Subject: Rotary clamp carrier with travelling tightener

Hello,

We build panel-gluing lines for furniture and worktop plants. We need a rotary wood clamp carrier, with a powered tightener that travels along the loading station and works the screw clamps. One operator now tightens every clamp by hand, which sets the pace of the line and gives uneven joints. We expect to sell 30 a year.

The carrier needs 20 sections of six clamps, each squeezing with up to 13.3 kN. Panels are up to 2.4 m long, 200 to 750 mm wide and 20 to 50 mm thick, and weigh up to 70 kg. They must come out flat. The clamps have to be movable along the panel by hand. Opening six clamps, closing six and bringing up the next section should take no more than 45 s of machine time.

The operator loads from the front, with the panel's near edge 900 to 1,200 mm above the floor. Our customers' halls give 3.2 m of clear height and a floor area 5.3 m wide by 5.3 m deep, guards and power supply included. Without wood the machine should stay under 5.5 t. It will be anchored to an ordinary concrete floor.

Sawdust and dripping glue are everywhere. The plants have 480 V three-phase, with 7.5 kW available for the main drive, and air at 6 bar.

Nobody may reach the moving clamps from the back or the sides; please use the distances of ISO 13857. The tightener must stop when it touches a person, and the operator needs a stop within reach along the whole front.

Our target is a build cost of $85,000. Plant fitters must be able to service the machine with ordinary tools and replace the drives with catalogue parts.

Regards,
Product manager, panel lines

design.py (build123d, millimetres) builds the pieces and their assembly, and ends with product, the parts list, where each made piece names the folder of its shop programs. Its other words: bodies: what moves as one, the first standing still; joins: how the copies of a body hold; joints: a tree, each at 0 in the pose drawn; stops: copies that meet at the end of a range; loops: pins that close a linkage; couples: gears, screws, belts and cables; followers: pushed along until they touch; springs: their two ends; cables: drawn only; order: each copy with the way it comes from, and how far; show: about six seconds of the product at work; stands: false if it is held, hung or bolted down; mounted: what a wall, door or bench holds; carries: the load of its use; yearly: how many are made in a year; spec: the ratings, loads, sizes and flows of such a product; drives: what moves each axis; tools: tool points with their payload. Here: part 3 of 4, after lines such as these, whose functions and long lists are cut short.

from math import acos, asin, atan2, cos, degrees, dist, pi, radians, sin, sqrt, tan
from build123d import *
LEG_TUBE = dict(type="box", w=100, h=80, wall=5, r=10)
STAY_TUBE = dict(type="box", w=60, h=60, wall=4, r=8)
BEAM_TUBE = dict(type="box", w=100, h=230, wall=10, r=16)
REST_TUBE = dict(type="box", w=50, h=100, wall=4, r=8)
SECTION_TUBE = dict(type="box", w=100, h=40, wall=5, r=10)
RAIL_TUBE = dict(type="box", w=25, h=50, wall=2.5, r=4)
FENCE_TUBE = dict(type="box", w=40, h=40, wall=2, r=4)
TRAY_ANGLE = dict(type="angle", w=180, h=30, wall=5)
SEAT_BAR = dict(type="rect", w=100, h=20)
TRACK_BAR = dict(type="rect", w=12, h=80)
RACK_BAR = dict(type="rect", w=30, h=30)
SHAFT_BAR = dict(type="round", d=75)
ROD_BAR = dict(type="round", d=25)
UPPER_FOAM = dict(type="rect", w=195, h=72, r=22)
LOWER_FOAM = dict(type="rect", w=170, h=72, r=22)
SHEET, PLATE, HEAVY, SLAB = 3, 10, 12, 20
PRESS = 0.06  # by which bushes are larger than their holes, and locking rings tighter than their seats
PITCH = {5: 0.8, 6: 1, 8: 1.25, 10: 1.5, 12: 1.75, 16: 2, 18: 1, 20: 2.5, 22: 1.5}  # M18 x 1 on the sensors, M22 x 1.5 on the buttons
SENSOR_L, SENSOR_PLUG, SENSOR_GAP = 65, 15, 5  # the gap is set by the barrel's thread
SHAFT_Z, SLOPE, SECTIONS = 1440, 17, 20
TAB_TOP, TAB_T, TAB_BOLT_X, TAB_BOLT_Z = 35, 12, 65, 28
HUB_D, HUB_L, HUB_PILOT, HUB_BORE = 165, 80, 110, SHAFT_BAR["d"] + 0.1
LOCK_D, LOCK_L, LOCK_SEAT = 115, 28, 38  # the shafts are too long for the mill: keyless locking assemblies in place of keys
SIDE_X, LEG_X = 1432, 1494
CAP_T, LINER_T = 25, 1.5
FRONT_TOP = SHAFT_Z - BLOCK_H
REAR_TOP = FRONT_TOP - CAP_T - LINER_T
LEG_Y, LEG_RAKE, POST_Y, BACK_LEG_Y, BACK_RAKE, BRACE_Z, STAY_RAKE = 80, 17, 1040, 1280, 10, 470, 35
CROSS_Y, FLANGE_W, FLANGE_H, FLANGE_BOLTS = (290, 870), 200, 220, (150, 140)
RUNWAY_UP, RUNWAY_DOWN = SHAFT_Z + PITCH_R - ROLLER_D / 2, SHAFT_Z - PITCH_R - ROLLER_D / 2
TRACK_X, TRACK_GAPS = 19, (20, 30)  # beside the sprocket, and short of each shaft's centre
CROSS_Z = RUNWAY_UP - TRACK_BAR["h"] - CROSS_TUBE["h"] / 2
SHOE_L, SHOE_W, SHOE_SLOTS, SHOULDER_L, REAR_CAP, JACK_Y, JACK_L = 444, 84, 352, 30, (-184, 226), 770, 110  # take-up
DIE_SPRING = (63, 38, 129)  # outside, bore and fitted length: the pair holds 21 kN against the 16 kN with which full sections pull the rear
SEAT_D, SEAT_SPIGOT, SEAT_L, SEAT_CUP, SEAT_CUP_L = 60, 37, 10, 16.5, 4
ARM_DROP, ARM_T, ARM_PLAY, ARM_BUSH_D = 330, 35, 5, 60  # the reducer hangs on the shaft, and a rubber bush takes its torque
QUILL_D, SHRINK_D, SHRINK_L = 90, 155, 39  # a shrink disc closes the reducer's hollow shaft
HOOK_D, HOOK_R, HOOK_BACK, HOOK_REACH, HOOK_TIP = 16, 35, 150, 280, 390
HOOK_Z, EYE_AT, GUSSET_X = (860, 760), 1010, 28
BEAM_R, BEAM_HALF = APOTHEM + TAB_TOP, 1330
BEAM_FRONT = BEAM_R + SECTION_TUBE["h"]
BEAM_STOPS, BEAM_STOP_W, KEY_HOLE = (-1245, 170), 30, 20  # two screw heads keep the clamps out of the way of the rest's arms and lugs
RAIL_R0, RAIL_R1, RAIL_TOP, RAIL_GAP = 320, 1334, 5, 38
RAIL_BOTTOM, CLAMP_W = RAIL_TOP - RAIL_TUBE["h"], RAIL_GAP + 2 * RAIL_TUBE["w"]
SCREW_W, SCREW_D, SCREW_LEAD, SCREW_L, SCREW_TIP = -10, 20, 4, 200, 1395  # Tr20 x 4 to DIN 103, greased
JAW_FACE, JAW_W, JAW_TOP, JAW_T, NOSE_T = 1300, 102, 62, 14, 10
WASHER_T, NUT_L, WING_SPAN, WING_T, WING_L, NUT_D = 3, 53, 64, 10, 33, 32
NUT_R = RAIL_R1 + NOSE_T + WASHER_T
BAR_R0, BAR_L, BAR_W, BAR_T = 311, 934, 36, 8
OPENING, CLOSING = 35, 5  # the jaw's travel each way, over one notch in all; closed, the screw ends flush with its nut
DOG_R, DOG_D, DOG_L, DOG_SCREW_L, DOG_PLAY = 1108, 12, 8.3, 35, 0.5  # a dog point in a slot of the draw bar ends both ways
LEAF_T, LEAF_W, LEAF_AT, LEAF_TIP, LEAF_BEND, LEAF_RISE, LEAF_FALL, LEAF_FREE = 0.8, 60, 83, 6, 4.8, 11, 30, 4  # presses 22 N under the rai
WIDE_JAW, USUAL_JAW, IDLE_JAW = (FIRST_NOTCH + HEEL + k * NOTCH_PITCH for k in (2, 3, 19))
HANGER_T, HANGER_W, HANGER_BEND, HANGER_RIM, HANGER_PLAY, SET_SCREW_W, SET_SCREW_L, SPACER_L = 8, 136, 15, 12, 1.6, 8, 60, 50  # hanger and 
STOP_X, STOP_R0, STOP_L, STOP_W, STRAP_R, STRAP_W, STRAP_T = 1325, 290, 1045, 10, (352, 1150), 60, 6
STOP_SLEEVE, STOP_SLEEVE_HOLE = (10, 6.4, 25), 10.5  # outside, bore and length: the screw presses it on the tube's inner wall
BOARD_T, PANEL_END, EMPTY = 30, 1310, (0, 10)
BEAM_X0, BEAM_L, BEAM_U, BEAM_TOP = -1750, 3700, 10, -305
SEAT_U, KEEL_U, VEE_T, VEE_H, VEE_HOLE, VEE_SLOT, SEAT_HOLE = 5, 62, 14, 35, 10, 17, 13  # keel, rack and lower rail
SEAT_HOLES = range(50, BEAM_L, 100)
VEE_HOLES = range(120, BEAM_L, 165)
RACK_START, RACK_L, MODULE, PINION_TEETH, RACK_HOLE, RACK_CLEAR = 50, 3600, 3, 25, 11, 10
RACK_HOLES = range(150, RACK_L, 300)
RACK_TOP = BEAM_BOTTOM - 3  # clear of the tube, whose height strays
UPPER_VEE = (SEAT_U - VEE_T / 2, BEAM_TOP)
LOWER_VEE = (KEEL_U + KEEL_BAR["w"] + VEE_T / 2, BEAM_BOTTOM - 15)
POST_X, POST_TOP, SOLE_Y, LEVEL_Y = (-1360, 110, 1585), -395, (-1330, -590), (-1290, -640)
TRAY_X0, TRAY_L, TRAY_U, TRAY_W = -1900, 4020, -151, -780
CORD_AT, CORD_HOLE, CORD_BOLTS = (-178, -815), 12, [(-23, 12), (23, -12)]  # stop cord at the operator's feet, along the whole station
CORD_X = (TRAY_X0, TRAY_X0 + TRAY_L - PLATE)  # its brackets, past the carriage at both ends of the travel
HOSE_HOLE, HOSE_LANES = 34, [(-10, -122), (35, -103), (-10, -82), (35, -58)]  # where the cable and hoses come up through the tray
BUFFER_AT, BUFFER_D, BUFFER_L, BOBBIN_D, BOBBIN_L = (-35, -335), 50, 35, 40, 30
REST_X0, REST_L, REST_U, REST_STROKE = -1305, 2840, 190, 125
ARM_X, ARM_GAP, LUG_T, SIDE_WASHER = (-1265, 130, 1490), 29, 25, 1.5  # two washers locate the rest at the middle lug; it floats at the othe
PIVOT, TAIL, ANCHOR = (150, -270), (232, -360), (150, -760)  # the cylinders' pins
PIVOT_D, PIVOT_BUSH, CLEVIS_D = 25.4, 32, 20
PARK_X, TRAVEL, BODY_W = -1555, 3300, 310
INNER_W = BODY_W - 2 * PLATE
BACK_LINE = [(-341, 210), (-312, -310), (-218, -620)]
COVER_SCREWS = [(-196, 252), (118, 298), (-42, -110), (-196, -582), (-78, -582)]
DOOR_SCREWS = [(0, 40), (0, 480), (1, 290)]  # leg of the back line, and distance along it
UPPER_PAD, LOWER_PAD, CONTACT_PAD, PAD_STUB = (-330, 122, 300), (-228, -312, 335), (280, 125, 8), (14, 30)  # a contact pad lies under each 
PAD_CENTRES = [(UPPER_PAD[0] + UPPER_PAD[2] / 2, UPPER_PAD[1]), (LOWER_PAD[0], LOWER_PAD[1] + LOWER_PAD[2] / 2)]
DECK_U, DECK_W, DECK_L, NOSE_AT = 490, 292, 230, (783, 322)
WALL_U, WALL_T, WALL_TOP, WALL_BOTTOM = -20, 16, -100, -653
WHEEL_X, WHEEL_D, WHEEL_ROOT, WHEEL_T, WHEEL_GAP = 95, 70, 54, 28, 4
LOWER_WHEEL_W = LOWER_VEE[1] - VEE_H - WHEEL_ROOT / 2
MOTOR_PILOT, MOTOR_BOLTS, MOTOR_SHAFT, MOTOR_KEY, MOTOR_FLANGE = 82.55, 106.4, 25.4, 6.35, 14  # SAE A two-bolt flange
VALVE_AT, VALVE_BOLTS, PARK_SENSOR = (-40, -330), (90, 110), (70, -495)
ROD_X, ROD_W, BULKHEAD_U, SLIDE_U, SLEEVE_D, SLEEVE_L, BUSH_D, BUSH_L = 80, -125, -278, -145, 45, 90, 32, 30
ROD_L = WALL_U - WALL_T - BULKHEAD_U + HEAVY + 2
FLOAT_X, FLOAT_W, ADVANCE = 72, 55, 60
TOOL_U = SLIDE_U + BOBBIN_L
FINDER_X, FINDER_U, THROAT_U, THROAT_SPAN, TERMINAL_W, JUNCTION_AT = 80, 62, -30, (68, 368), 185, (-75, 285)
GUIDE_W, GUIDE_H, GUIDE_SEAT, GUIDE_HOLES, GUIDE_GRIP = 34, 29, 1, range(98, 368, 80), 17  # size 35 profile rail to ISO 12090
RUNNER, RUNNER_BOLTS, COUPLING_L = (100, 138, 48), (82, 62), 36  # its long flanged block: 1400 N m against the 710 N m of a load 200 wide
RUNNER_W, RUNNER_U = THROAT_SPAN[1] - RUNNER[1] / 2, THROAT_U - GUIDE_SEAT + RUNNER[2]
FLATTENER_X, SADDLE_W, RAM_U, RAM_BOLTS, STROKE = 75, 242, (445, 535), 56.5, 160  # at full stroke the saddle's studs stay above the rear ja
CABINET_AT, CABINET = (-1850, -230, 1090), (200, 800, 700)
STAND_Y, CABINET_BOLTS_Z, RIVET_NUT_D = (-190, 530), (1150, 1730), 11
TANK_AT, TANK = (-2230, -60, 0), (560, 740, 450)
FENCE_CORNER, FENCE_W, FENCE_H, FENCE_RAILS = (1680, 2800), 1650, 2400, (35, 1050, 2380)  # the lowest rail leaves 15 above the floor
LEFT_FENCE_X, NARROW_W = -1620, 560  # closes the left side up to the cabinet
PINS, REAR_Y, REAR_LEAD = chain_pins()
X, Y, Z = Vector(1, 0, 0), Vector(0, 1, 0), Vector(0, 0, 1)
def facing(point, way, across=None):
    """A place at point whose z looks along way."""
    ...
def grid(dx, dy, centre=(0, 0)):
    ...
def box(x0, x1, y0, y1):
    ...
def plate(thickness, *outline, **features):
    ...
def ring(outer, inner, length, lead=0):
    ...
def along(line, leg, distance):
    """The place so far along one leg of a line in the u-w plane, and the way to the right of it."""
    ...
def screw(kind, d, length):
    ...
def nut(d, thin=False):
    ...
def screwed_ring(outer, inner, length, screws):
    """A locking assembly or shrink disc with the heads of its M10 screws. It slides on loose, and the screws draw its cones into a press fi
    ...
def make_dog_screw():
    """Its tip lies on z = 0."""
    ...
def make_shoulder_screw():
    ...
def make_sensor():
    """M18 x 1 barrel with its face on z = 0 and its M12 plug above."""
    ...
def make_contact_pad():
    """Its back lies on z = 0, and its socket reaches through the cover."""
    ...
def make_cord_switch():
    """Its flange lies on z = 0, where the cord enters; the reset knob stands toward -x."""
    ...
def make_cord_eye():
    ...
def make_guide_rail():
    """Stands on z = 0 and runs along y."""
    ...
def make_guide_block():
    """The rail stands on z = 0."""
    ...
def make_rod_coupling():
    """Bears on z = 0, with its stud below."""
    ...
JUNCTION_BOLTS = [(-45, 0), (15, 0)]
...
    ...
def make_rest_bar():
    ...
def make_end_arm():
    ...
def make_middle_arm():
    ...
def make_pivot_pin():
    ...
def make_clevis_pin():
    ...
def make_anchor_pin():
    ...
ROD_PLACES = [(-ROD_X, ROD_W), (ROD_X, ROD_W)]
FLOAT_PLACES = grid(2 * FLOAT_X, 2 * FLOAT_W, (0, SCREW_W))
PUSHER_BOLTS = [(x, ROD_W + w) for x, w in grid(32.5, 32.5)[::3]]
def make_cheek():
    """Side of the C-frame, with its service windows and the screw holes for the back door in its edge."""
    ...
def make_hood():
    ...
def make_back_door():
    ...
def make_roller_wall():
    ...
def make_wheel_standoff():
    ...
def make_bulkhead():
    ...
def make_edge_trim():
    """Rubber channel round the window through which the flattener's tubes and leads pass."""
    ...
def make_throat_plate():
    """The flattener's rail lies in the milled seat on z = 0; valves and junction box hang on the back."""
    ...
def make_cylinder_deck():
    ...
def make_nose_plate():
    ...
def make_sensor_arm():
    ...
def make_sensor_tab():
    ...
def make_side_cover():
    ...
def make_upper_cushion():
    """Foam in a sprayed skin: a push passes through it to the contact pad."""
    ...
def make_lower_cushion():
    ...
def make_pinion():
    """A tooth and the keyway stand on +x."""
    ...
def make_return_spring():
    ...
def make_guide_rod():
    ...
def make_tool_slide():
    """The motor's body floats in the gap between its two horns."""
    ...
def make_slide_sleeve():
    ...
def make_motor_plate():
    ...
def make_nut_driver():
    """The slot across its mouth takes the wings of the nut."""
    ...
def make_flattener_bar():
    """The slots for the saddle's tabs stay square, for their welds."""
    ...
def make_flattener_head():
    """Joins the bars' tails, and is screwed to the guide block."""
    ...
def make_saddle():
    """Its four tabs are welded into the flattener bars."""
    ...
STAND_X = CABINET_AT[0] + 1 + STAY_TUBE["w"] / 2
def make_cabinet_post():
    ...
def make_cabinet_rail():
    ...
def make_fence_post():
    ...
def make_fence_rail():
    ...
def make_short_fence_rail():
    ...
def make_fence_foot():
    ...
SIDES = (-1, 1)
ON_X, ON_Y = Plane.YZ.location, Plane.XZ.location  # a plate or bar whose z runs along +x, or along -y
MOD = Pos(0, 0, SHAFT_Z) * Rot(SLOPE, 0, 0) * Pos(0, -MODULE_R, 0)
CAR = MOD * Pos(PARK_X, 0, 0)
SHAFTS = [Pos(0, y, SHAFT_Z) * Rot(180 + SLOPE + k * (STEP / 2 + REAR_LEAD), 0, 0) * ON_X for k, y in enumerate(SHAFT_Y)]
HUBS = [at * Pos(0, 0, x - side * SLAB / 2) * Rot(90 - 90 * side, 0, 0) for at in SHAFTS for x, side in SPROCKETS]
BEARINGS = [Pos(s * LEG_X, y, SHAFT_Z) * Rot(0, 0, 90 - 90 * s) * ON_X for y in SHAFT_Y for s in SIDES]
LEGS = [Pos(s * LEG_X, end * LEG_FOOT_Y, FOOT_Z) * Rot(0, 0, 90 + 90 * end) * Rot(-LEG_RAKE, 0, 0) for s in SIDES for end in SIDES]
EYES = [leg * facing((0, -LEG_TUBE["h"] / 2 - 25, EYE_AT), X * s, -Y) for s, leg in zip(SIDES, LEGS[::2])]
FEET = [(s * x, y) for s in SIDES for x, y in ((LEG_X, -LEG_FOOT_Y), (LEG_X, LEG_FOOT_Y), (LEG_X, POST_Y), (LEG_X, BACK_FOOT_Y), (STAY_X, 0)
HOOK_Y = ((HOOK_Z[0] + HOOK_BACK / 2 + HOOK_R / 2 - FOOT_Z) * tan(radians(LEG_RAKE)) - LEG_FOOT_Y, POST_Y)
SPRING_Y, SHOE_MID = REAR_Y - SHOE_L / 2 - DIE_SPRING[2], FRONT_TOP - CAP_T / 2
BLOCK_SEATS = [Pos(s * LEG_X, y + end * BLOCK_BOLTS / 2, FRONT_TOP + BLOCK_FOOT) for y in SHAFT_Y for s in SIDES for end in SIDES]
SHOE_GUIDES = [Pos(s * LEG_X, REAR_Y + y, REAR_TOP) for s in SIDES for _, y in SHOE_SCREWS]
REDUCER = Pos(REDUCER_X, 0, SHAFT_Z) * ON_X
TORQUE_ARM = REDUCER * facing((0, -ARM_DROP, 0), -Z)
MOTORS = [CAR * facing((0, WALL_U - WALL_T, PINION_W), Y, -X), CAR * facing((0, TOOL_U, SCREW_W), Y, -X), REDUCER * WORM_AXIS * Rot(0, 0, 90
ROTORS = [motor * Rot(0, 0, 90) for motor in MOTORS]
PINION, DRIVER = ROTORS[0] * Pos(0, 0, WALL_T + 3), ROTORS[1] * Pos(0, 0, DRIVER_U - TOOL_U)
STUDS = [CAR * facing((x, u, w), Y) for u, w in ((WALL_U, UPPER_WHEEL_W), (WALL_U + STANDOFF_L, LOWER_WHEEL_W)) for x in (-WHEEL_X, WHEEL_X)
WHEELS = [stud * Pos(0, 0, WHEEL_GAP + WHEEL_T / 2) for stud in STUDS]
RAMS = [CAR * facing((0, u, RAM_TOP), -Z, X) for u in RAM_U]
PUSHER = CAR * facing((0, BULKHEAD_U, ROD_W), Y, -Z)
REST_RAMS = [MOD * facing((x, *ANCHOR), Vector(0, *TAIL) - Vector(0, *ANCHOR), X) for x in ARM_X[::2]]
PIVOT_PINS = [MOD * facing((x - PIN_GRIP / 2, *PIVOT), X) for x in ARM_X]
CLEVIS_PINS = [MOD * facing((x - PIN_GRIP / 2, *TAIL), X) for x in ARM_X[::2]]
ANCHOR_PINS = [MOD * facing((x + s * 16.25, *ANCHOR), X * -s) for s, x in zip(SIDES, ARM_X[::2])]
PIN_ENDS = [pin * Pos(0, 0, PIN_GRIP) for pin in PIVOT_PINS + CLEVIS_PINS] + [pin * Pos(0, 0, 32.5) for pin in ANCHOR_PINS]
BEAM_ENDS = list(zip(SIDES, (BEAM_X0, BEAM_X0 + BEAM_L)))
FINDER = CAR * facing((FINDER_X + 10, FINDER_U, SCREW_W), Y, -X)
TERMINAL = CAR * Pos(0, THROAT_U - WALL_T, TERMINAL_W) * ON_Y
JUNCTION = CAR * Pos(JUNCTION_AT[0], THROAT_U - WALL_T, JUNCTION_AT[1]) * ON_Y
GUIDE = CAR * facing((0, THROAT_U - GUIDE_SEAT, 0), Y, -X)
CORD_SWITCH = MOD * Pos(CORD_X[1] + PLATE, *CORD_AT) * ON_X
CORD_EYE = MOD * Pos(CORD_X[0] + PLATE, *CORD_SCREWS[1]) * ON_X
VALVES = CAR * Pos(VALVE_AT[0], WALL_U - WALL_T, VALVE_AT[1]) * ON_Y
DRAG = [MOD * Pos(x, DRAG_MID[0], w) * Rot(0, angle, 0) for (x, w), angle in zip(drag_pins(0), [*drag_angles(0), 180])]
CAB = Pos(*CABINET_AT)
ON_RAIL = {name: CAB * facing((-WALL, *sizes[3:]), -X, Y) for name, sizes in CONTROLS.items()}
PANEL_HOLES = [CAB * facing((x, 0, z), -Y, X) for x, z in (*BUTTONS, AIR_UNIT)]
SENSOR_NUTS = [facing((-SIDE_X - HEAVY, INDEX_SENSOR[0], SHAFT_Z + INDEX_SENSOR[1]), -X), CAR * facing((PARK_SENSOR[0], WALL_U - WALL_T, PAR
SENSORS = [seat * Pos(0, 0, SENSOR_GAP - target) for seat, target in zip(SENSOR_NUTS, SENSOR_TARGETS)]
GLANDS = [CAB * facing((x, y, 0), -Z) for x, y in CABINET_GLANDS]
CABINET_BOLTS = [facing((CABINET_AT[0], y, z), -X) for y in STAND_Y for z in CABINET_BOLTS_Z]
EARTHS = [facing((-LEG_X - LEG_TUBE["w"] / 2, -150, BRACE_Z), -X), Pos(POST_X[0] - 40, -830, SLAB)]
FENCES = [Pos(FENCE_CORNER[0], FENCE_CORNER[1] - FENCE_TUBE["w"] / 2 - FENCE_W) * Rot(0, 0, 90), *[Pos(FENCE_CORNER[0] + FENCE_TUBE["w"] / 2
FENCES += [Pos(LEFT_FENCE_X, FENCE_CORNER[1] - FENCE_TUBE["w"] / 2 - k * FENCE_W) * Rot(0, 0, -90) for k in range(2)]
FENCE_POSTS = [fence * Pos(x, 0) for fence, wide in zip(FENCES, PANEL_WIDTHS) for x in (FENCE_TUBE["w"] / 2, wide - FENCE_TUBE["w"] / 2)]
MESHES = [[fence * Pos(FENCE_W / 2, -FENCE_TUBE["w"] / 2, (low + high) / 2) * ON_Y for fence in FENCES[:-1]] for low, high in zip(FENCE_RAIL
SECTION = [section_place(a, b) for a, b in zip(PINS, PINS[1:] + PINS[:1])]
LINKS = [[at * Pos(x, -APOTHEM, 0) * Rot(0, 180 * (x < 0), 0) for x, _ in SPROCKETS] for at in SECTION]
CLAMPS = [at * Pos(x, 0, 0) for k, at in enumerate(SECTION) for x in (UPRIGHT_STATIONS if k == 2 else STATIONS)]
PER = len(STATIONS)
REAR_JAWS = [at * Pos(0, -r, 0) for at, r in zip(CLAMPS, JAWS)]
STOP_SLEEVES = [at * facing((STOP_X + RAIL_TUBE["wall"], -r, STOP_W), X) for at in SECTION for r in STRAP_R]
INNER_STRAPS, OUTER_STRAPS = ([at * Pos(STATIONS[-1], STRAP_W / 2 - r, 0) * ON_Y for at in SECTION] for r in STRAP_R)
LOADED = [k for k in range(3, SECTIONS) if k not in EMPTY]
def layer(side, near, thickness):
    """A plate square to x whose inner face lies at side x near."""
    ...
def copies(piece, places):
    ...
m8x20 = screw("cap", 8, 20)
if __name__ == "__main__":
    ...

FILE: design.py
    assembly = Compound(children=[
        # carrier frame
        *copies(make_side_plate(), [Pos(0, 0, SHAFT_Z) * layer(s, SIDE_X, HEAVY) for s in SIDES]),  # Side plate
        *copies(make_side_doubler(), [Pos(0, 0, SHAFT_Z) * layer(s, SIDE_X + HEAVY, STRAP_T) for s in SIDES]),  # Side doubler
        *copies(make_front_leg(), LEGS),  # Front leg
        *copies(make_rear_post(), [Pos(s * LEG_X, POST_Y, FOOT_Z) for s in SIDES]),  # Rear post
        *copies(make_rear_leg(), [Pos(s * LEG_X, BACK_FOOT_Y, FOOT_Z) * Rot(0, 0, 180) * Rot(-BACK_RAKE, 0, 0) for s in SIDES]),  # Rear leg
        *copies(make_front_brace(), [facing((s * LEG_X, -FRONT_BRACE_L / 2, BRACE_Z), Y, X) for s in SIDES]),  # Front brace
        *copies(make_rear_brace(), [facing((s * LEG_X, REAR_BRACE_Y, BRACE_Z), Y, X) for s in SIDES]),  # Rear brace
        *copies(make_outrigger(), [Pos(s * STAY_X, 0, FOOT_Z) * Rot(0, 0, 90 * s) * Rot(-STAY_RAKE, 0, 0) for s in SIDES]),  # Outrigger
        *copies(make_foot_plate(), [Pos(*foot) for foot in FEET]),  # Foot plate
        *copies(make_front_cap(), [Pos(s * LEG_X, 0, FRONT_TOP - CAP_T) for s in SIDES]),  # Front cap
        *copies(make_rear_cap(), [Pos(s * LEG_X, REAR_Y, REAR_TOP - SLAB) for s in SIDES]),  # Rear cap
        *copies(make_lower_runway(), [facing((s * SIDE_X, (REAR_Y + s * RUNWAY_L) / 2, RUNWAY_DOWN), Y * -s, X * -s) for s in SIDES]),  # Lower runway
        *copies(make_cross_member(), [Pos(-CROSS_L / 2, y, CROSS_Z) * ON_X for y in CROSS_Y]),  # Cross member
        *copies(make_cross_flange(), [Pos(0, y, CROSS_Z) * layer(s, CROSS_L / 2, HEAVY) for s in SIDES for y in CROSS_Y]),  # Cross flange
        *copies(make_chain_track(), [facing((x + s * TRACK_X, TRACK_GAPS[0], RUNWAY_UP - TRACK_BAR["h"] / 2), Y, X) for x, _ in SPROCKETS for s in SIDES]),  # Chain track
        *copies(screw("hex", 12, 25), [facing((s * (SIDE_X + HEAVY), *p), X * s) for s in SIDES for y in CROSS_Y for p in grid(*FLANGE_BOLTS, (y, CROSS_Z))]),  # Frame bolt
        *copies(make_stick_hook(), [Pos(LEG_X + (LEG_TUBE["w"] + HOOK_D) / 2, y, z) for y, z in zip(HOOK_Y, HOOK_Z)]),  # Stick hook
        *copies(make_sensor_tab(), [*EYES, FINDER]),  # Sensor tab
        *copies(make_sensor(), SENSORS[:2]),  # Proximity sensor
        SENSORS[2] * make_sensor(),  # Clamp sensor-1
        *copies(make_sensor(), SENSORS[3:]),  # Light barrier
        *copies(nut(18, thin=True), SENSOR_NUTS),  # Sensor nut
        *copies(make_earth_stud(), EARTHS),  # Earth stud
        # shafts, take-up and index drive
        SHAFTS[0] * make_front_shaft(),  # Front shaft-1
        SHAFTS[1] * make_rear_shaft(),  # Rear shaft-1
        *copies(make_sprocket(), HUBS),  # Sprocket
        *copies(make_sprocket_hub(), HUBS),  # Sprocket hub
        *copies(screwed_ring(LOCK_D + PRESS, SHAFT_BAR["d"] - PRESS, LOCK_L, 12), [hub * Pos(0, 0, HUB_L - LOCK_SEAT) for hub in HUBS]),  # Locking assembly
        *copies(make_pillow_block(), BEARINGS),  # Pillow block
        *copies(make_bearing_insert(), BEARINGS),  # Bearing inner ring
        *copies(screw("set", 8, 10), [bearing * INSERT_SCREW for bearing in BEARINGS]),  # Bearing set screw
        *copies(ring(37, 21, WASHER_T), BLOCK_SEATS),  # Bearing washer
        *copies(screw("hex", 20, 55), [seat * Pos(0, 0, WASHER_T) for seat in BLOCK_SEATS]),  # Bearing bolt
        *copies(make_shoe_liner(), [Pos(s * LEG_X, REAR_Y, REAR_TOP) for s in SIDES]),  # Shoe liner
        *copies(make_take_up_shoe(), [Pos(s * LEG_X, REAR_Y, REAR_TOP + LINER_T) for s in SIDES]),  # Take-up shoe
        *copies(ring(30, 17, WASHER_T), [guide * Pos(0, 0, LINER_T + CAP_T + 0.1) for guide in SHOE_GUIDES]),  # Shoe washer
        *copies(make_shoulder_screw(), SHOE_GUIDES),  # Shoulder screw
        *copies(make_jack_lug(), [facing((s * LEG_X, JACK_Y - SLAB * (s < 0), SHOE_MID), Y * -s, X * s) for s in SIDES]),  # Jack lug
        *copies(screw("hex", 16, JACK_L), [facing((s * LEG_X, SPRING_Y - SEAT_L + SEAT_CUP_L - JACK_L, SHOE_MID), -Y) for s in SIDES]),  # Jack screw
        *copies(nut(16), [facing((s * LEG_X, JACK_Y - SLAB, SHOE_MID), -Y) for s in SIDES]),  # Jack nut
        *copies(make_spring_seat(), [facing((s * LEG_X, SPRING_Y, SHOE_MID), Y) for s in SIDES]),  # Spring seat
        *copies(ring(*DIE_SPRING), [facing((s * LEG_X, SPRING_Y, SHOE_MID), Y) for s in SIDES]),  # Take-up spring
        REDUCER * make_reducer_plate(),  # Reducer plate-1
        REDUCER * make_reducer(),  # Reducer housing-1
        SHAFTS[0] * Pos(0, 0, REDUCER_X) * make_worm_wheel(),  # Worm wheel-1
        ROTORS[2] * make_worm(),  # Worm-1
        SHAFTS[0] * facing((0, 0, REDUCER_X - 155), -Z) * screwed_ring(SHRINK_D, QUILL_D - PRESS, SHRINK_L, 7),  # Shrink disc-1
        TORQUE_ARM * make_arm_bush(),  # Torque arm bush-1
        TORQUE_ARM * Pos(0, 0, ARM_T + 2 * ARM_PLAY) * screw("hex", 20, 65),  # Reducer bolt-1
        *copies(make_motor(), MOTORS),  # Hydraulic motor
        *copies(make_motor_shaft(), ROTORS),  # Motor shaft
        *copies(screw("cap", 12, 30), [motor * facing((s * MOTOR_BOLTS / 2, 0, -MOTOR_FLANGE), -Z) for motor in MOTORS for s in SIDES]),  # Motor screw
        # chains, sections and clamps
        *copies(chain_link(False), sum(LINKS[::2], [])),  # Inner chain link
        *copies(chain_link(True), sum(LINKS[1::2], [])),  # Outer chain link
        *copies(make_section_beam(), [at * facing((-BEAM_HALF, -(BEAM_R + BEAM_FRONT) / 2, 0), X, Z) for at in SECTION]),  # Section beam
        *copies(screw("cap", 12, 16), [at * facing((x, -BEAM_R - SECTION_TUBE["wall"], s * TAB_BOLT_Z), -Y) for at in SECTION for s in SIDES for x in TAB_X]),  # Section bolt with thread lock
        *copies(screw("cap", 8, 10), [at * facing((x, -BEAM_FRONT, BEAM_STOP_W), -Y) for at in SECTION for x in BEAM_STOPS]),  # Beam stop screw
        *copies(make_clamp_hanger(), [at * Pos(0, -RAIL_R0, 0) for at in CLAMPS]),  # Clamp hanger
        *copies(make_clamp_spacer(), [at * Pos(0, SPACER_L / 2 - DOG_R, SPACER_W) * ON_Y for at in CLAMPS]),  # Clamp spacer
        *copies(make_dog_screw(), [at * facing((0, -DOG_R, BAR_BOTTOM + BAR_T - 0.5), -Z) for at in CLAMPS]),  # Draw bar stop
        *copies(screw("set", 12, SET_SCREW_L), [at * facing((0, -BEAM_FRONT - SET_SCREW_L, SET_SCREW_W), -Y) for at in CLAMPS]),  # Clamp set screw
        *copies(make_clamp_rail(), [at * Pos(s * (RAIL_GAP + RAIL_TUBE["w"]) / 2, -RAIL_R0, RAIL_TOP - RAIL_TUBE["h"] / 2) * ON_Y for at in CLAMPS for s in SIDES]),  # Clamp rail
        *copies(make_front_jaw(), [at * Pos(0, -JAW_FACE, 0) for at in CLAMPS]),  # Front jaw
        *copies(make_rear_jaw(), REAR_JAWS),  # Rear jaw
        *copies(make_jaw_spring(), [jaw * Pos(-LEAF_W / 2, 0, 0) * ON_X for jaw in REAR_JAWS]),  # Jaw spring
        *copies(screw("button", 5, 12), [jaw * facing((0, LEAF_HOLE, LEAF_SEAT - LEAF_T), -Z) for jaw in REAR_JAWS]),  # Jaw spring screw
        *copies(make_draw_bar(), [at * Pos(0, -BAR_R0, BAR_BOTTOM) for at in CLAMPS]),  # Draw bar
        *copies(make_clamp_screw(), [at * facing((0, -SCREW_TIP, SCREW_W), Y) for at in CLAMPS]),  # Clamp screw
        *copies(ring(37, 21, WASHER_T), [at * facing((0, WASHER_T - NUT_R, SCREW_W), -Y) for at in CLAMPS]),  # Thrust washer
        *copies(make_opening_spring(), [at * facing((0, -JAW_FACE, SCREW_W), Y) for at in CLAMPS]),  # Opening spring
        *copies(make_clamp_nut(), [at * facing((0, -NUT_R, SCREW_W), -Y, Z if i < 2 * PER else X) for i, at in enumerate(CLAMPS)]),  # Clamp nut
        *copies(make_panel_stop(), [at * Pos(STOP_X + RAIL_TUBE["w"] / 2, -STOP_R0, STOP_W) * ON_Y for at in SECTION]),  # Panel stop
        *copies(make_stop_strap(), OUTER_STRAPS),  # Stop strap
        *copies(make_inner_stop_strap(), INNER_STRAPS),  # Inner stop strap
        *copies(ring(*STOP_SLEEVE), STOP_SLEEVES),  # Panel stop sleeve
        *copies(screw("button", 6, 35), [sleeve * Pos(0, 0, STOP_SLEEVE[2]) for sleeve in STOP_SLEEVES]),  # Panel stop screw
        SECTION[0] * Pos(0, -JAW_FACE, RAIL_TOP) * plate(BOARD_T, box(-1000, PANEL_END, 0, 40)),  # Front batten-1
        SECTION[0] * Pos(0, JAW_T / 2 - WIDE_JAW, JAW_TOP) * plate(HEAVY, box(-900, 1420, -22, 22)),  # Rear batten-1
        SECTION[1] * Pos(0, -JAW_FACE, RAIL_TOP) * panel(-560, WIDE_JAW, -920),  # Short panel-1
        SECTION[2] * Pos(0, -JAW_FACE, RAIL_TOP) * panel(-520, USUAL_JAW, -990),  # Upright panel-1
        *copies(panel(-960, USUAL_JAW), [SECTION[k] * Pos(0, -JAW_FACE, RAIL_TOP) for k in LOADED]),  # Panel

        # rail module
        MOD * Pos(BEAM_X0, BEAM_U + BEAM_TUBE["w"] / 2, BEAM_TOP - BEAM_TUBE["h"] / 2) * ON_X * make_front_beam(),  # Front beam-1
        MOD * Pos(BEAM_X0, *KEEL_MID) * ON_X * make_keel(),  # Keel-1
        MOD * Pos(BEAM_X0, *SEAT_CENTRE) * ON_X * make_rail_seat(),  # Rail seat-1
        *copies(screw("button", 10, 30), [MOD * Pos(BEAM_X0 + x, SEAT_MID, BEAM_TOP + SEAT_BAR["h"]) for x in SEAT_HOLES]),  # Seat screw
        *copies(make_vee_rail(), [MOD * Pos(BEAM_X0, *vee) * ON_X * Rot(0, 0, turn) for vee, turn in ((UPPER_VEE, 0), (LOWER_VEE, 180))]),  # Vee rail
        *copies(screw("button", 8, 30), [MOD * facing((BEAM_X0 + x, u + s * VEE_T / 2, w - s * VEE_HOLE), Y * s) for s, (u, w) in zip(SIDES, (UPPER_VEE, LOWER_VEE)) for x in VEE_HOLES]),  # Rail screw
        MOD * Pos(BEAM_X0 + RACK_START, KEEL_U - RACK_BAR["w"] / 2, RACK_TOP - RACK_BAR["h"] / 2) * ON_X * make_rack(),  # Rack-1
        *copies(screw("cap", 8, 45), [MOD * facing((BEAM_X0 + RACK_START + x, KEEL_U - RACK_BAR["w"], RACK_SCREW_W), -Y) for x in RACK_HOLES]),  # Rack screw
        *copies(make_module_post(), [MOD * Pos(x, POST_U, on_sole(POST_U)) for x in POST_X]),  # Module post
        *copies(make_sole_plate(), [Pos(x, SOLE_Y[0]) for x in POST_X]),  # Sole plate
        *copies(screw("hex", 20, 70), [Pos(x, y, 70) for x in POST_X for y in LEVEL_Y]),  # Levelling screw
        *copies(nut(20), [Pos(x, y, SLAB) for x in POST_X for y in LEVEL_Y]),  # Levelling nut
        *copies(make_tray_gusset(), [MOD * Pos(x + GUSSET_X, 0, 0) * ON_X for x in POST_X]),  # Tray gusset
        *copies(make_post_gusset(), [MOD * Pos(x + GUSSET_X, 0, 0) * ON_X for x in POST_X]),  # Post gusset
        MOD * Pos(TRAY_X0, TRAY_U, TRAY_W - TRAY_ANGLE["wall"]) * ON_X * make_chain_tray(),  # Chain tray-1
        *copies(make_cord_bracket(), [MOD * Pos(x, 0, 0) * ON_X for x in CORD_X]),  # Cord bracket
        CORD_SWITCH * make_cord_switch(),  # Stop cord switch-1
        *copies(screw("button", 6, 16), [CORD_SWITCH * Pos(*p, 6) for p in CORD_BOLTS]),  # Cord switch screw
        CORD_EYE * make_cord_eye(),  # Cord eye-1
        MOD * Pos(PARK_X + PARK_SENSOR[0], BEAM_U, PARK_SENSOR[1]) * ON_Y * make_park_flag(),  # Park flag-1
        *copies(make_end_stop(), [MOD * layer(s, abs(x), SLAB) for s, x in BEAM_ENDS]),  # End stop
        *copies(make_buffer(), [MOD * facing((x, *BUFFER_AT), X * -s) for s, x in BEAM_ENDS]),  # End buffer
        *copies(screw("cap", 10, 30), [MOD * facing((x + s * SLAB, *BUFFER_AT), X * s) for s, x in BEAM_ENDS]),  # Buffer screw
        *copies(screw("cap", 10, 35), [MOD * facing((x + s * SLAB, *p), X * s) for s, x in BEAM_ENDS for p in STOP_SCREWS]),  # Stop screw
        *copies(make_grommet(), [MOD * Pos(x, u, TRAY_W) for x, u in HOSE_LANES]),  # Grommet
        MOD * Pos(DRAG_X0, *DRAG_MID) * make_drag_bracket(),  # Cable chain bracket-1
        *copies(make_drag_link(), DRAG[:-1]),  # Cable chain link
        DRAG[-1] * make_drag_anchor(),  # Cable chain anchor-1
        *copies(screw("button", 6, 16), [*[MOD * Pos(*p, TRAY_W + DRAG_FOOT) for p in DRAG_FOOT_BOLTS], *[MOD * facing((DRAG_X0 + 5, *p), X) for p in DRAG_BOLTS]]),  # Chain screw
        *copies(nut(6), [MOD * facing((*p, TRAY_W - TRAY_ANGLE["wall"]), -Z) for p in DRAG_FOOT_BOLTS]),  # Chain nut
        # rest bar
        *copies(make_pivot_lug(), [MOD * Pos(x - LUG_T / 2, 0, 0) * ON_X for x in ARM_X]),  # Pivot lug
        *copies(ring(PIVOT_BUSH + PRESS, PIVOT_D + 0.04, LUG_T, 0.5), [MOD * facing((x - LUG_T / 2, *PIVOT), X) for x in ARM_X]),  # Pivot bush
        *copies(ring(44, 26, SIDE_WASHER), [MOD * facing((ARM_X[1] + s * LUG_T / 2, *PIVOT), X * s) for s in SIDES]),  # Pivot washer
        MOD * Pos(REST_X0, REST_U + REST_TUBE["w"] / 2, RAIL_BOTTOM - REST_TUBE["h"] / 2) * ON_X * make_rest_bar(),  # Rest bar-1
        *copies(make_end_arm(), [MOD * Pos(x, 0, 0) * layer(s, ARM_GAP / 2, PLATE) for x in ARM_X[::2] for s in SIDES]),  # End arm
        *copies(make_middle_arm(), [MOD * Pos(ARM_X[1], 0, 0) * layer(s, ARM_GAP / 2, PLATE) for s in SIDES]),  # Middle arm
        *copies(make_pivot_pin(), PIVOT_PINS),  # Pivot pin
        *copies(make_clevis_pin(), CLEVIS_PINS),  # Clevis pin
        *copies(make_anchor_pin(), ANCHOR_PINS),  # Anchor pin
        *copies(ring(30, 10.5, 2.5), PIN_ENDS),  # Pin washer
        *copies(screw("hex", 10, 20), [end * Pos(0, 0, 2.5) for end in PIN_ENDS]),  # Pin screw
        *copies(make_rest_cylinder(), REST_RAMS),  # Rest cylinder
        *copies(make_rest_rod(), REST_RAMS),  # Rest piston rod
        # carriage
        *copies(make_cheek(), [CAR * layer(s, INNER_W / 2, PLATE) for s in SIDES]),  # Cheek
        CAR * Pos(-INNER_W / 2, 0, 0) * ON_X * make_hood(),  # Hood-1
        CAR * Pos(-BODY_W / 2, 0, 0) * ON_X * make_back_door(),  # Back door-1
        *copies(screw("button", 5, 12), [CAR * facing(place + way * SHEET + X * s * (BODY_W - PLATE) / 2, way) for place, way in (along(BACK_LINE, *at) for at in DOOR_SCREWS) for s in SIDES]),  # Door screw
        CAR * Pos(0, WALL_U, 0) * ON_Y * make_roller_wall(),  # Roller wall-1
        CAR * Pos(0, BULKHEAD_U, 0) * ON_Y * make_bulkhead(),  # Bulkhead-1
        CAR * Pos(0, THROAT_U, 0) * ON_Y * make_throat_plate(),  # Throat plate-1
        CAR * Pos(0, THROAT_U, 0) * ON_Y * make_edge_trim(),  # Edge trim-1
        CAR * Pos(0, 0, DECK_W) * make_cylinder_deck(),  # Cylinder deck-1
        CAR * Pos(0, *NOSE_AT) * ON_Y * make_nose_plate(),  # Nose plate-1
        CAR * Pos(FINDER_X + 25, 0, 0) * ON_X * make_sensor_arm(),  # Sensor arm-1
        *copies(make_side_cover(), [CAR * layer(s, BODY_W / 2, SHEET) for s in SIDES]),  # Side cover
        *copies(screw("button", 6, 12), [CAR * facing((s * (BODY_W / 2 + SHEET), *p), X * s) for s in SIDES for p in COVER_SCREWS]),  # Cover screw
        *copies(make_upper_cushion(), [CAR * facing((s * (BODY_W / 2 + SHEET + CONTACT_PAD[2] + UPPER_FOAM["h"] / 2), *UPPER_PAD[:2]), Y, Z) for s in SIDES]),  # Upper cushion
        *copies(make_lower_cushion(), [CAR * facing((s * (BODY_W / 2 + SHEET + CONTACT_PAD[2] + LOWER_FOAM["h"] / 2), *LOWER_PAD[:2]), Z, Y) for s in SIDES]),  # Lower cushion
        *copies(make_contact_pad(), [CAR * facing((s * (BODY_W / 2 + SHEET), *p), X * s, long) for s in SIDES for p, long in zip(PAD_CENTRES, (Y, Z))]),  # Cushion stop switch
        *copies(make_wheel_standoff(), [CAR * facing((s * WHEEL_X, WALL_U, LOWER_WHEEL_W), Y) for s in SIDES]),  # Wheel standoff
        *copies(make_wheel_stud(), STUDS),  # Wheel stud
        *copies(make_vee_wheel(), WHEELS),  # Vee wheel
        PINION * make_pinion(),  # Pinion-1
        *copies(screw("set", 8, 8), [hub * facing((MOTOR_KEY_TOP + 8, 0, 20), X) for hub in (PINION, DRIVER)]),  # Key set screw
        VALVES * make_valve_block(),  # Valve block-1
        *copies(screw("cap", 8, 55), [VALVES * Pos(*p, 45) for p in grid(*VALVE_BOLTS)]),  # Valve screw
        TERMINAL * make_valve_terminal(),  # Air valve terminal-1
        JUNCTION * make_junction_box(),  # Junction box-1
        *copies(screw("button", 6, 25), [JUNCTION * facing((*p, -WALL_T), -Z) for p in JUNCTION_BOLTS]),  # Junction box screw
        *copies(screw("button", 6, 16), [TERMINAL * Pos(*p, 8) for p in TERMINAL_BOLTS]),  # Terminal screw
        # tool slide
        *copies(make_guide_rod(), [CAR * facing((x, WALL_U - WALL_T - ROD_L, w), Y) for x, w in ROD_PLACES]),  # Guide rod
        *copies(screw("hex", 12, 35), [CAR * facing((x, WALL_U, w), Y) for x, w in ROD_PLACES]),  # Rod bolt
        *copies(make_return_spring(), [CAR * facing((x, SLIDE_U, w), Y) for x, w in ROD_PLACES]),  # Return spring
        CAR * Pos(0, SLIDE_U, 0) * ON_Y * make_tool_slide(),  # Tool slide-1
        *copies(make_slide_sleeve(), [CAR * Pos(x, SLIDE_U, w) * ON_Y for x, w in ROD_PLACES]),  # Slide sleeve
        *copies(ring(BUSH_D + PRESS, ROD_BAR["d"] + 0.06, BUSH_L, 0.5), [CAR * Pos(x, u, w) * ON_Y for u in (SLIDE_U, SLIDE_U - SLEEVE_L + BUSH_L) for x, w in ROD_PLACES]),  # Slide bush
        *copies(make_bobbin(), [CAR * facing((x, SLIDE_U, w), Y) for x, w in FLOAT_PLACES]),  # Floating mount
        *copies(m8x20, [CAR * facing((x, SLIDE_U - HEAVY, w), -Y) for x, w in FLOAT_PLACES]),  # Mount screw
        *copies(screw("cap", 8, 25), [CAR * facing((x, TOOL_U + WALL_T, w), Y) for x, w in FLOAT_PLACES]),  # Motor plate screw
        CAR * Pos(0, TOOL_U + WALL_T, SCREW_W) * ON_Y * make_motor_plate(),  # Motor plate-1
        DRIVER * make_nut_driver(),  # Nut driver-1
        PUSHER * make_advance_cylinder(),  # Advance cylinder-1
        PUSHER * make_advance_rod(),  # Advance piston rod-1
        CAR * facing((0, SLIDE_U, ROD_W), Y) * m8x20,  # Piston rod screw-1
        *copies(screw("cap", 6, 20), [CAR * facing((x, BULKHEAD_U - HEAVY, w), -Y) for x, w in PUSHER_BOLTS]),  # Advance cylinder screw
        # flattener
        *copies(make_flattener_cylinder(), RAMS),  # Flattener cylinder
        *copies(make_flattener_rod(), RAMS),  # Flattener piston rod
        *copies(screw("cap", 8, 25), [CAR * facing((*p, DECK_W), -Z) for u in RAM_U for p in grid(RAM_BOLTS, RAM_BOLTS, (0, u))]),  # Deck screw
        *copies(make_flattener_bar(), [CAR * layer(s, FLATTENER_X - HEAVY / 2, HEAVY) for s in SIDES]),  # Flattener bar
        CAR * Pos(0, 0, SADDLE_W) * make_saddle(),  # Saddle-1
        *copies(make_rod_coupling(), [CAR * Pos(0, u, SADDLE_W + HEAVY) for u in RAM_U]),  # Rod coupling
        CAR * Pos(0, RUNNER_U + WALL_T, 0) * ON_Y * make_flattener_head(),  # Flattener head-1
        GUIDE * make_guide_rail(),  # Guide rail-1
        *copies(screw("cap", 8, 30), [GUIDE * Pos(0, w, GUIDE_GRIP) for w in GUIDE_HOLES]),  # Guide rail screw
        GUIDE * Pos(0, RUNNER_W, 0) * make_guide_block(),  # Guide block-1
        *copies(screw("cap", 10, 30), [GUIDE * Pos(*p, RUNNER[2] + WALL_T) for p in grid(*RUNNER_BOLTS, (0, RUNNER_W))]),  # Guide block screw
        *copies(nut(16), [CAR * facing((0, u, SADDLE_W), -Z) for u in RAM_U]),  # Saddle nut
        # cabinet, power unit and fence
        *copies(make_cabinet_post(), [Pos(STAND_X, y, FOOT_Z) for y in STAND_Y]),  # Cabinet post
        facing((STAND_X, STAND_Y[0] + STAY_TUBE["h"] / 2, CABINET_AT[2] + CABINET[2] - STAY_TUBE["h"] / 2), Y, X) * make_cabinet_rail(),  # Cabinet rail-1
        CAB * make_cabinet(),  # Cabinet-1
        *copies(make_rivet_nut(), [bolt * Pos(0, 0, -1) for bolt in CABINET_BOLTS]),  # Rivet nut
        *copies(screw("button", 8, 16), [bolt * Pos(0, 0, WALL) for bolt in CABINET_BOLTS]),  # Cabinet screw
        *copies(make_gland(), GLANDS),  # Cable gland
        *copies(nut(20, thin=True), [gland * facing((0, 0, -WALL), -Z) for gland in GLANDS]),  # Gland nut
        CAB * facing(MAIN_SWITCH, Y, -X) * make_main_switch(),  # Main switch-1
        CAB * facing(MAIN_SWITCH, Y, -X) * make_switch_handle(),  # Switch handle-1
        CAB * Pos(-CABINET[0] - WALL, 0, 0) * ON_X * make_cabinet_door(),  # Cabinet door-1
        *copies(screw("button", 6, 12), [CAB * facing((-CABINET[0] - WALL, y, z), -X) for y, z in grid(CABINET[1] - 24, CABINET[2] - 24, (CABINET[1] / 2, CABINET[2] / 2))]),  # Cabinet door screw
        ON_RAIL["Controller"] * rail_unit("Controller"),  # Controller-1
        ON_RAIL["Power supply"] * rail_unit("Power supply"),  # Power supply-1
        ON_RAIL["Safety relay"] * rail_unit("Safety relay"),  # Safety relay-1
        ON_RAIL["Valve amplifier"] * rail_unit("Valve amplifier"),  # Valve amplifier-1
        ON_RAIL["Pump contactor"] * rail_unit("Pump contactor"),  # Pump contactor-1
        ON_RAIL["Fuse holder"] * rail_unit("Fuse holder"),  # Fuse holder-1
        ON_RAIL["Terminal strip"] * rail_unit("Terminal strip"),  # Terminal strip-1
        ON_RAIL["Rest valve"] * rail_unit("Rest valve"),  # Rest valve-1
        PANEL_HOLES[0] * button(44),  # Emergency stop button-1
        *copies(button(26), PANEL_HOLES[1:3]),  # Push button
        PANEL_HOLES[3] * make_air_unit(),  # Air service unit-1
        *copies(ring(30, 22, 6), [hole * Pos(0, 0, -WALL - 6) for hole in PANEL_HOLES]),  # Panel nut
        Pos(*TANK_AT) * make_power_unit(),  # Hydraulic power unit-1
        *copies(make_fence_foot(), FENCE_POSTS),  # Fence foot
        *copies(make_fence_post(), [post * Pos(0, 0, SLAB) for post in FENCE_POSTS]),  # Fence post
        *copies(make_fence_rail(), [fence * Pos(FENCE_TUBE["w"], 0, z) * ON_X for fence in FENCES[:-1] for z in FENCE_RAILS]),  # Fence rail
        *copies(make_short_fence_rail(), [FENCES[-1] * Pos(FENCE_TUBE["w"], 0, z) * ON_X for z in FENCE_RAILS]),  # Short fence rail
        *copies(mesh(FENCE_W, FENCE_RAILS[1] - FENCE_RAILS[0]), MESHES[0]),  # Lower mesh
        *copies(mesh(FENCE_W, FENCE_RAILS[2] - FENCE_RAILS[1]), MESHES[1]),  # Upper mesh
        FENCES[-1] * Pos(NARROW_W / 2, -FENCE_TUBE["w"] / 2, (FENCE_RAILS[0] + FENCE_RAILS[2]) / 2) * ON_Y * mesh(NARROW_W, FENCE_RAILS[2] - FENCE_RAILS[0]),  # Narrow mesh-1
    ])


# ================================================================ the product
STEEL, S355, CAST, C45, ALLOY = "mild steel S235", "structural steel S355", "cast steel", "steel C45", "alloy steel 42CrMo4"
SHAFTING, SPRING_STEEL, DUCTILE, ACETAL, FOAM = "hardened shaft steel", "spring steel", "ductile iron", "acetal (POM)", "foam"
GREY, LIGHT, DARK, BLACK, YELLOW = "#93a5b1 paint", "#b9c7d6 paint", "#3c4450 paint", "#1d1e24 paint", "#e2d52c paint"
COVER_GREY, ORANGE, IRON = "#8290b4 paint", "#e2500e paint", "#34373d paint"


def made(material, finish, *pieces, **more):
    return {piece: {"folder": piece.lower().replace(" ", "_").replace("-", "_"), "material": material, "finish": finish, **more} for piece in pieces}


def standard(name, *pieces):
    return {piece: {"bought": name} for piece in pieces}


def unit(name, finish, material, grams, threads=(), **more):
    return {"bought": name, "finish": finish, "material": material, "grams": grams, **({"threads": list(threads)} if threads else {}), **more}


def thread(d, start, way, length, male=False, pitch=None):
    return {"male": male, "d": d, "pitch": pitch or PITCH[d], "from": list(Vector(start)), "to": list(Vector(start) + way * length)}


def prop(name):
    return {"bought": name, "finish": "pine", "material": "pine", "prop": True}


def n(piece, *numbers):
    """Names of copies: numbers, or ranges of them."""
    return [f"{piece}-{k}" for number in numbers for k in ([number] if isinstance(number, int) else number)]


def upto(piece, count):
    return n(piece, range(1, count + 1))


def of(piece, k, each):
    """The copies of a piece that belong to the k-th of several like groups."""
    return n(piece, range(k * each + 1, (k + 1) * each + 1))


def point(place, *local):
    return list((place * Pos(*(local or (0, 0, 0)))).position)


def way(place, local):
    return list(Vector(point(place, *local)) - place.position)


U, W = Vector(way(MOD, Y)), Vector(way(MOD, Z))
MOTOR = "orbital hydraulic motor 100 cm3, 600 rpm, 110 N m at 80 bar, SAE A flange, with incremental encoder"
REDUCER_NAME = "hourglass worm gearbox reducer 62:1, 150 mm centres, self-locking, 3500 N m, 75 mm hollow shaft for a shrink disc, with torque arm"
PROFILE_GUIDE = "linear ball guide size 35, rail 300 long, with one long flanged block, sealed"
CHAIN = "roller conveyor chain, 7 in pitch, 50 mm rollers, with tapped attachment tabs"
BLOCK = "pillow block bearing UCP215 with locking set screws"
VEE_WHEEL = "V guide wheel 70 mm, sealed double-row bearing, on an eccentric bush with M16 bolt"
RAM, PUSH, LIFT = (f"air cylinder bore {bore} stroke {stroke:.0f}, 6 bar, cushioned, with reed switches" for bore, stroke in ((63, STROKE), (32, ADVANCE), (50, REST_STROKE)))
SENSOR_THREAD, PANEL_THREAD = [thread(18, (0, 0, 0), Z, SENSOR_L, True)], [thread(22, (0, 0, 0), -Z, 12, True)]

PIECES = {  # screws and nuts on carriage, rest and clamps go in with medium thread lock
    **made(STEEL, GREY, "Front leg", "Rear post", "Rear leg", "Front brace", "Rear brace", "Outrigger", "Foot plate", "Front cap", "Rear cap", "Lower runway", "Cross member", "Cross flange", "Chain track", "Reducer plate", "Take-up shoe", "Cabinet post", "Cabinet rail"),
    **made(STEEL, GREY, "Jack lug", threads=[thread(16, (0, 0, 0), Z, SLAB)]),
    **made(STEEL, GREY, "Sole plate", threads=[thread(20, (0, y - SOLE_Y[0], 0), Z, SLAB) for y in LEVEL_Y]),
    **made(STEEL, GREY, "Front beam", "Keel", "Rail seat", "Module post", "Tray gusset", "Post gusset", "Chain tray", "Cord bracket", "Park flag", "End stop", "Sprocket", "Anchor pin"),
    **made(S355, GREY, "Sprocket hub"),
    **made(ACETAL, "black plastic", "Shoe liner"),
    **made(STEEL, LIGHT, "Side plate", "Side doubler", "Sensor tab", "Pivot lug", "Rest bar", "End arm", "Middle arm", "Cheek", "Hood", "Roller wall", "Bulkhead", "Throat plate", "Cylinder deck", "Nose plate", "Sensor arm", "Wheel standoff", "Tool slide", "Slide sleeve", "Motor plate"),
    **made(STEEL, DARK, "Back door"),
    **made(STEEL, COVER_GREY, "Side cover"),
    **made(S355, ORANGE, "Flattener bar", "Flattener head", "Saddle"),
    **made(STEEL, YELLOW, "Fence foot", "Fence post", "Fence rail", "Short fence rail"),
    **made(STEEL, BLACK, "Panel stop", "Stop strap", "Inner stop strap"),
    **made(S355, BLACK, "Section beam", "Clamp rail", "Clamp hanger", "Clamp spacer", "Stick hook"),
    **made(S355, IRON, "Draw bar"),
    **made(CAST, BLACK, "Rear jaw"),
    **made(CAST, IRON, "Front jaw"),
    **made(DUCTILE, "#6a7280 paint", "Clamp nut", threads=[thread(SCREW_D, (0, 0, 0), Z, NUT_L, pitch=SCREW_LEAD)]),
    **made(C45, "#4a5250 paint", "Front shaft", "Rear shaft"),
    **made(C45, "steel", "Rack"),
    **made(C45, "blackened steel", "Pinion", "Spring seat"),
    **made(C45, "zinc steel", "Pivot pin", "Clevis pin"),
    **made(ALLOY, "blackened steel", "Nut driver"),
    **made(SHAFTING, "steel", "Guide rod"),
    **made(SPRING_STEEL, "blackened steel", "Return spring", "Opening spring"),
    **made(SPRING_STEEL, "blackened steel", "Jaw spring", flexible=True),
    **made(FOAM, "#e6dc32 plastic", "Upper cushion", "Lower cushion"),
    **standard("ISO4017 M12x25", "Frame bolt"), **standard("ISO4762 M12x16", "Section bolt with thread lock"), **standard("ISO4017 M12x35", "Rod bolt"), **standard("ISO4017 M20x65", "Reducer bolt"),
    **standard("ISO4017 M20x55", "Bearing bolt"), **standard("ISO4017 M20x70", "Levelling screw"), **standard("ISO4017 M16x110", "Jack screw"), **standard("ISO4017 M10x20", "Pin screw"),
    **standard("ISO4026 M12x60", "Clamp set screw"), **standard("ISO4026 M8x8", "Key set screw"), **standard("ISO4026 M8x10", "Bearing set screw"),
    **standard("ISO4032 M16", "Jack nut", "Saddle nut"), **standard("ISO4032 M20", "Levelling nut"), **standard("ISO4032 M6", "Chain nut"), **standard("ISO4035 M20x1.5", "Gland nut"),
    **standard("ISO7089 M20", "Bearing washer"), **standard("ISO7089 M16", "Shoe washer"), **standard("ISO4762 M10x35", "Stop screw"), **standard("ISO4762 M10x30", "Buffer screw", "Guide block screw"),
    **standard("ISO4762 M12x30", "Motor screw"), **standard("ISO4762 M8x20", "Mount screw", "Piston rod screw"), **standard("ISO4762 M8x25", "Deck screw", "Motor plate screw"),
    **standard("ISO4762 M8x45", "Rack screw"), **standard("ISO4762 M8x55", "Valve screw"), **standard("ISO4762 M6x20", "Advance cylinder screw"),
    **standard("ISO7380 M10x30", "Seat screw"), **standard("ISO7380 M8x30", "Rail screw"), **standard("ISO7380 M8x16", "Cabinet screw"), **standard("ISO7380 M6x16", "Terminal screw", "Chain screw", "Cord switch screw"),
    **standard("ISO7380 M6x12", "Cover screw", "Cabinet door screw"), **standard("ISO7380 M5x12", "Door screw", "Jaw spring screw"),
    **standard("ISO7380 M6x35", "Panel stop screw"), **standard("ISO7380 M6x25", "Junction box screw"), **standard("ISO4762 M8x10", "Beam stop screw"), **standard("ISO4762 M8x30", "Guide rail screw"),
    "Clamp screw": unit("rolled trapezoidal screw DIN 103 Tr20 x 4, weldable, cut to 200", "steel", "steel", 400, [thread(SCREW_D, (0, 0, 0), Z, SCREW_L, True, SCREW_LEAD)]),
    "Thrust washer": unit("hardened and ground thrust washer 21 x 37 x 3, 58 HRC", "steel", "bearing steel 100Cr6", 17),
    "Draw bar stop": unit("set screw with dog point ISO 4028 M16 x 35, 45H", "blackened steel", "steel", 40, [thread(16, (0, 0, DOG_L), Z, DOG_SCREW_L - DOG_L, True)]),
    "Panel stop sleeve": unit("steel spacer sleeve 10 x 6.4 x 25", "zinc steel", "steel", 9),
    "Pin washer": unit("large washer DIN 9021 M10", "zinc steel", "steel", 12),
    "Shoulder screw": unit("shoulder screw ISO 7379 16 x 30, M12", "blackened steel", "steel", 100, [thread(12, (0, 0, 0), -Z, 18, True)]),
    "Pivot bush": unit("bronze plain bush 25.4 x 32 x 25", "bronze", "sintered bronze", 55),
    "Slide bush": unit("bronze plain bush 25 x 32 x 30", "bronze", "sintered bronze", 70),
    "Pivot washer": unit("bronze thrust washer 26 x 44 x 1.5", "bronze", "sintered bronze", 11),
    "Locking assembly": unit("keyless locking assembly 75 x 115 x 28, clamped by M10 screws, 5000 N m", "steel", "steel", 1350),
    "Shrink disc": unit("shrink disc 90 x 155 x 39, clamped by M10 screws, 7000 N m on a 75 mm shaft", "blackened steel", "steel", 3400),
    "Torque arm bush": unit("rubber-metal bush 20 x 60 x 45 with steel sleeves, 12 kN radial", "black rubber", "steel", 380),
    "Take-up spring": unit("die spring ISO 10243, extra heavy, 63 x 38, free length 152, 458 N/mm", YELLOW, "spring steel", 1500),
    "End buffer": unit("rubber buffer 50 x 35, M10 female", "black rubber", "rubber NR", 120, [thread(10, (0, 0, 0), Z, 12)]),
    "Floating mount": unit("rubber bobbin mount 40 x 30, M8 female", "black rubber", "rubber NR", 75, [thread(8, (0, 0, 0), Z, 12), thread(8, (0, 0, BOBBIN_L), -Z, 12)]),
    "Grommet": unit("rubber grommet for a 34 mm hole in 5 mm plate", "black rubber", "rubber NBR", 4),
    "Edge trim": unit("rubber edge trim for 16 mm plate, 220 long", "black rubber", "rubber EPDM", 12),
    "Rivet nut": unit("rivet nut M8, flat head", "zinc steel", "steel", 6, [thread(8, (0, 0, 1), -Z, 16)]),
    "Earth stud": unit("earth weld stud M6 x 16 with nut and serrated washer", "zinc steel", "steel", 8),
    "Cable gland": unit("cable gland M20 x 1.5 with a seal for its cable, 6 to 13 mm", "dark grey plastic", "PA6", 12, [thread(20, (0, 0, 0), -Z, 13, True, 1.5)]),
    "Sensor nut": unit("lock nut M18 x 1", "nickel", "brass C360", 8, [thread(18, (0, 0, 0), Z, 4)]),
    "Pillow block": unit(BLOCK, "#74877d paint", "cast iron", 6500), "Bearing inner ring": unit(BLOCK, "steel", "bearing steel 100Cr6", 2000, [thread(8, point(INSERT_SCREW, 0, 0, 0.5), -Y, 10.5)]),
    "Inner chain link": unit(CHAIN, "#7d8b96 paint", "steel", 2900, [thread(12, (-TAB_BOLT_X, -TAB_TOP, s * TAB_BOLT_Z), Y, TAB_T) for s in SIDES]),
    "Outer chain link": unit(CHAIN, "#7d8b96 paint", "steel", 2100, [thread(12, (-TAB_BOLT_X, -TAB_TOP, s * TAB_BOLT_Z), Y, TAB_T) for s in SIDES]),
    "Reducer housing": unit(REDUCER_NAME, "#8b9c9f paint", "cast iron", 68000, [thread(12, point(WORM_AXIS, 0, s * MOTOR_BOLTS / 2, 0), X, 18) for s in SIDES]),
    "Worm wheel": unit(REDUCER_NAME, "steel", "phosphor bronze", 20000), "Worm": unit(REDUCER_NAME, "steel", "steel", 3300),
    "Hydraulic motor": unit(MOTOR, "#2e2528 paint", "cast iron", 5400), "Motor shaft": unit(MOTOR, "steel", "steel", 700),
    "Vee rail": unit("hardened and ground V guide track 14 x 35 with slotted holes", "#2c3034 paint", "hardened shaft steel", 12500),
    "Wheel stud": unit(VEE_WHEEL, "steel", "steel", 170, [thread(16, (0, 0, 0), -Z, WALL_T, True)]), "Vee wheel": unit(VEE_WHEEL, "steel", "bearing steel 100Cr6", 640),
    "Flattener cylinder": unit(RAM, "aluminium", "aluminium 6061-T6", 1900, [thread(8, (*p, RAM_L), -Z, 16) for p in grid(RAM_BOLTS, RAM_BOLTS)]),
    "Flattener piston rod": unit(RAM, "chrome", "steel", 950, [thread(16, (0, 0, RAM_SHOULDER), Z, 24, True)]),
    "Rod coupling": unit("floating piston rod coupling M16, 2 mm and 4 degrees of play", "zinc steel", "steel", 420, [thread(16, (0, 0, 0), -Z, 30, True), thread(16, (0, 0, COUPLING_L), -Z, 27)]),
    "Guide rail": unit(PROFILE_GUIDE, "steel", "hardened shaft steel", 1890), "Guide block": unit(PROFILE_GUIDE, "steel", "steel", 2060, [thread(10, (*p, RUNNER[2]), -Z, 18) for p in grid(*RUNNER_BOLTS)]),
    "Advance cylinder": unit(PUSH, "aluminium", "aluminium 6061-T6", 380, [thread(6, (*p, 0), Z, 14) for p in grid(32.5, 32.5)[::3]]),
    "Advance piston rod": unit(PUSH, "chrome", "steel", 110, [thread(8, (0, 0, PUSHER_TIP), -Z, 14)]),
    "Rest cylinder": unit(LIFT, "aluminium", "aluminium 6061-T6", 1500), "Rest piston rod": unit(LIFT, "chrome", "steel", 1100),
    "Valve block": unit("hydraulic manifold with CETOP 3 proportional valve and directional valve, 24 V 60 W, 60 L/min, reducing valve for the tool", "blackened steel", "steel", 7500),
    "Air valve terminal": unit("air valve terminal with four 5/2 spring-return valves, inlet check valve and a bus node for 16 inputs and two encoders, 24 V 15 W", "dark grey plastic", "PA6-GF30", 900),
    "Junction box": unit("junction box IP65 with 20 terminals and M12 sockets, 24 V 6 A", "#8a8f96 plastic", "PC", 350, [thread(6, (*p, 0), Z, 12) for p in JUNCTION_BOLTS]),
    **{name: unit(f"inductive proximity sensor M18 x 1, {reach} mm range, 24 V 0.3 W, M12 plug", "nickel", "brass C360", 60, SENSOR_THREAD) for name, reach in (("Proximity sensor", 8), ("Clamp sensor", 12))},
    "Light barrier": unit("through-beam light barrier M18 x 1, 24 V 0.5 W, M12 plug", "nickel", "brass C360", 60, SENSOR_THREAD),
    "Cushion stop switch": unit("safety contact pad switch 280 x 125 x 8, trips at 50 N, monitored closed circuit, 24 V 0.1 A, M12 plug", "black plastic", "PVC", 330),
    "Stop cord switch": unit("emergency stop pull-cord switch, latching, trips on a slack cord too, two break contacts, 24 V 6 A", "yellow plastic", "zinc", 480),
    "Cord eye": unit("eye bolt DIN 580 M6", "zinc steel", "steel", 50, [thread(6, (0, 0, 0), -Z, PLATE, True)]),
    **{f"Cable chain {part}": unit("closed cable chain 60 x 130, pitch 66, bend radius 170, with end brackets", "#24262a plastic", "PA6-GF30", 170) for part in ("link", "bracket", "anchor")},
    "Hydraulic power unit": unit("hydraulic power unit 7.5 kW 480 V, submerged pump 50 L/min at 80 bar, six-way distribution valve with proportional index valve and its two counterbalance valves", "#5b6668 paint", "steel", 150000),
    "Cabinet": unit("steel wall enclosure 800 x 700 x 200 with DIN rails and earth stud", "#7f9cbb paint", "steel", 18500, [thread(6, (-CABINET[0], y, z), X, 12) for y, z in grid(CABINET[1] - 24, CABINET[2] - 24, (CABINET[1] / 2, CABINET[2] / 2))]),
    "Cabinet door": unit("steel door with earth stud for wall enclosure 800 x 700", "#7f9cbb paint", "steel", 8700),
    "Controller": unit("programmable controller with network card and analogue outputs, 24 V 12 W, DIN rail clip", "dark grey plastic", "PC-ABS V0", 550),
    "Power supply": unit("power supply 480 V to 24 V 10 A with fuse, DIN rail clip", "aluminium", "aluminium 5052-H32", 1000),
    "Safety relay": unit("two-channel safety relay with inputs for stop devices and contact pads, manual reset, 24 V 3 W, DIN rail clip", "yellow plastic", "PA6 V0", 300),
    "Valve amplifier": unit("three-axis amplifier for hydraulic valves, current-controlled, 2.5 A a coil, with ramps, 24 V 120 W, DIN rail clip", "#3a4a66 plastic", "PA6 V0", 320),
    "Pump contactor": unit("motor starter 7.5 kW 18 A with circuit breaker, coil 24 V 5 W, DIN rail clip", "dark grey plastic", "PA6 V0", 1100),

    "Main switch": unit("three-pole main switch 480 V 25 A with earth terminal, M22 x 1.5 socket", "dark grey plastic", "PA6 V0", 220, [thread(22, (0, 0, -WALL), -Z, 14)]),
    "Switch handle": unit("padlockable rotary handle M22 x 1.5", "red plastic", "PA6", 60, [thread(22, (0, 0, 0), -Z, 14, True)]),
    "Fuse holder": unit("three-pole fuse holder 10 x 38 with 16 A motor fuses, DIN rail clip", "white plastic", "PA6 V0", 190),
    "Terminal strip": unit("terminal strip with six earth terminals, DIN rail clip", "#8a8f96 plastic", "PA6 V0", 220),
    "Emergency stop button": unit("emergency stop button M22 x 1.5, two break contacts, 24 V 6 A", "red plastic", "PA6", 90, PANEL_THREAD),
    "Push button": unit("push button M22 x 1.5, 24 V 6 A", "#5a1a2c plastic", "PA6", 50, PANEL_THREAD),
    "Air service unit": unit("air filter regulator with dump valve and pressure switch, panel thread M22 x 1.5, 6 bar", "#3a4a66 plastic", "zinc", 900, PANEL_THREAD),
    "Panel nut": unit("panel ring nut M22 x 1.5", "nickel", "brass C360", 15, [thread(22, (0, 0, 0), Z, 6)]),
    "Rest valve": unit("5/2 solenoid air valve with twin ports, 24 V 3 W, DIN rail clip", "aluminium", "aluminium 6061-T6", 400),
    **{name: unit("welded wire mesh 40 x 40 x 3", YELLOW, "mild steel S235", grams) for name, grams in (("Lower mesh", 4500), ("Upper mesh", 5950), ("Narrow mesh", 3400))},
    "Front batten": prop("pine batten"), "Rear batten": {**prop("hardwood batten"), "finish": "cherry"}, "Short panel": prop("edge-glued pine boards, short"), "Upright panel": prop("edge-glued pine boards, short and narrower"), "Panel": prop("edge-glued pine boards"),
}

WORKED, IDLE = (8, 9), 1
JOINTED = {IDLE: CLOSING, **dict.fromkeys(WORKED, 0)}
WOOD = {0: ["Front batten-1", "Rear batten-1"], 1: ["Short panel-1"], 2: ["Upright panel-1"], **{k: [f"Panel-{i + 1}"] for i, k in enumerate(LOADED)}}


def links(k):
    return of("Outer chain link" if k % 2 else "Inner chain link", k // 2, 3)


def straps(k):
    return [f"Inner stop strap-{k + 1}", f"Stop strap-{k + 1}"]


def draw_gear(i):
    return [f"{piece}-{i}" for piece in ("Rear jaw", "Jaw spring", "Jaw spring screw", "Draw bar", "Clamp screw")]
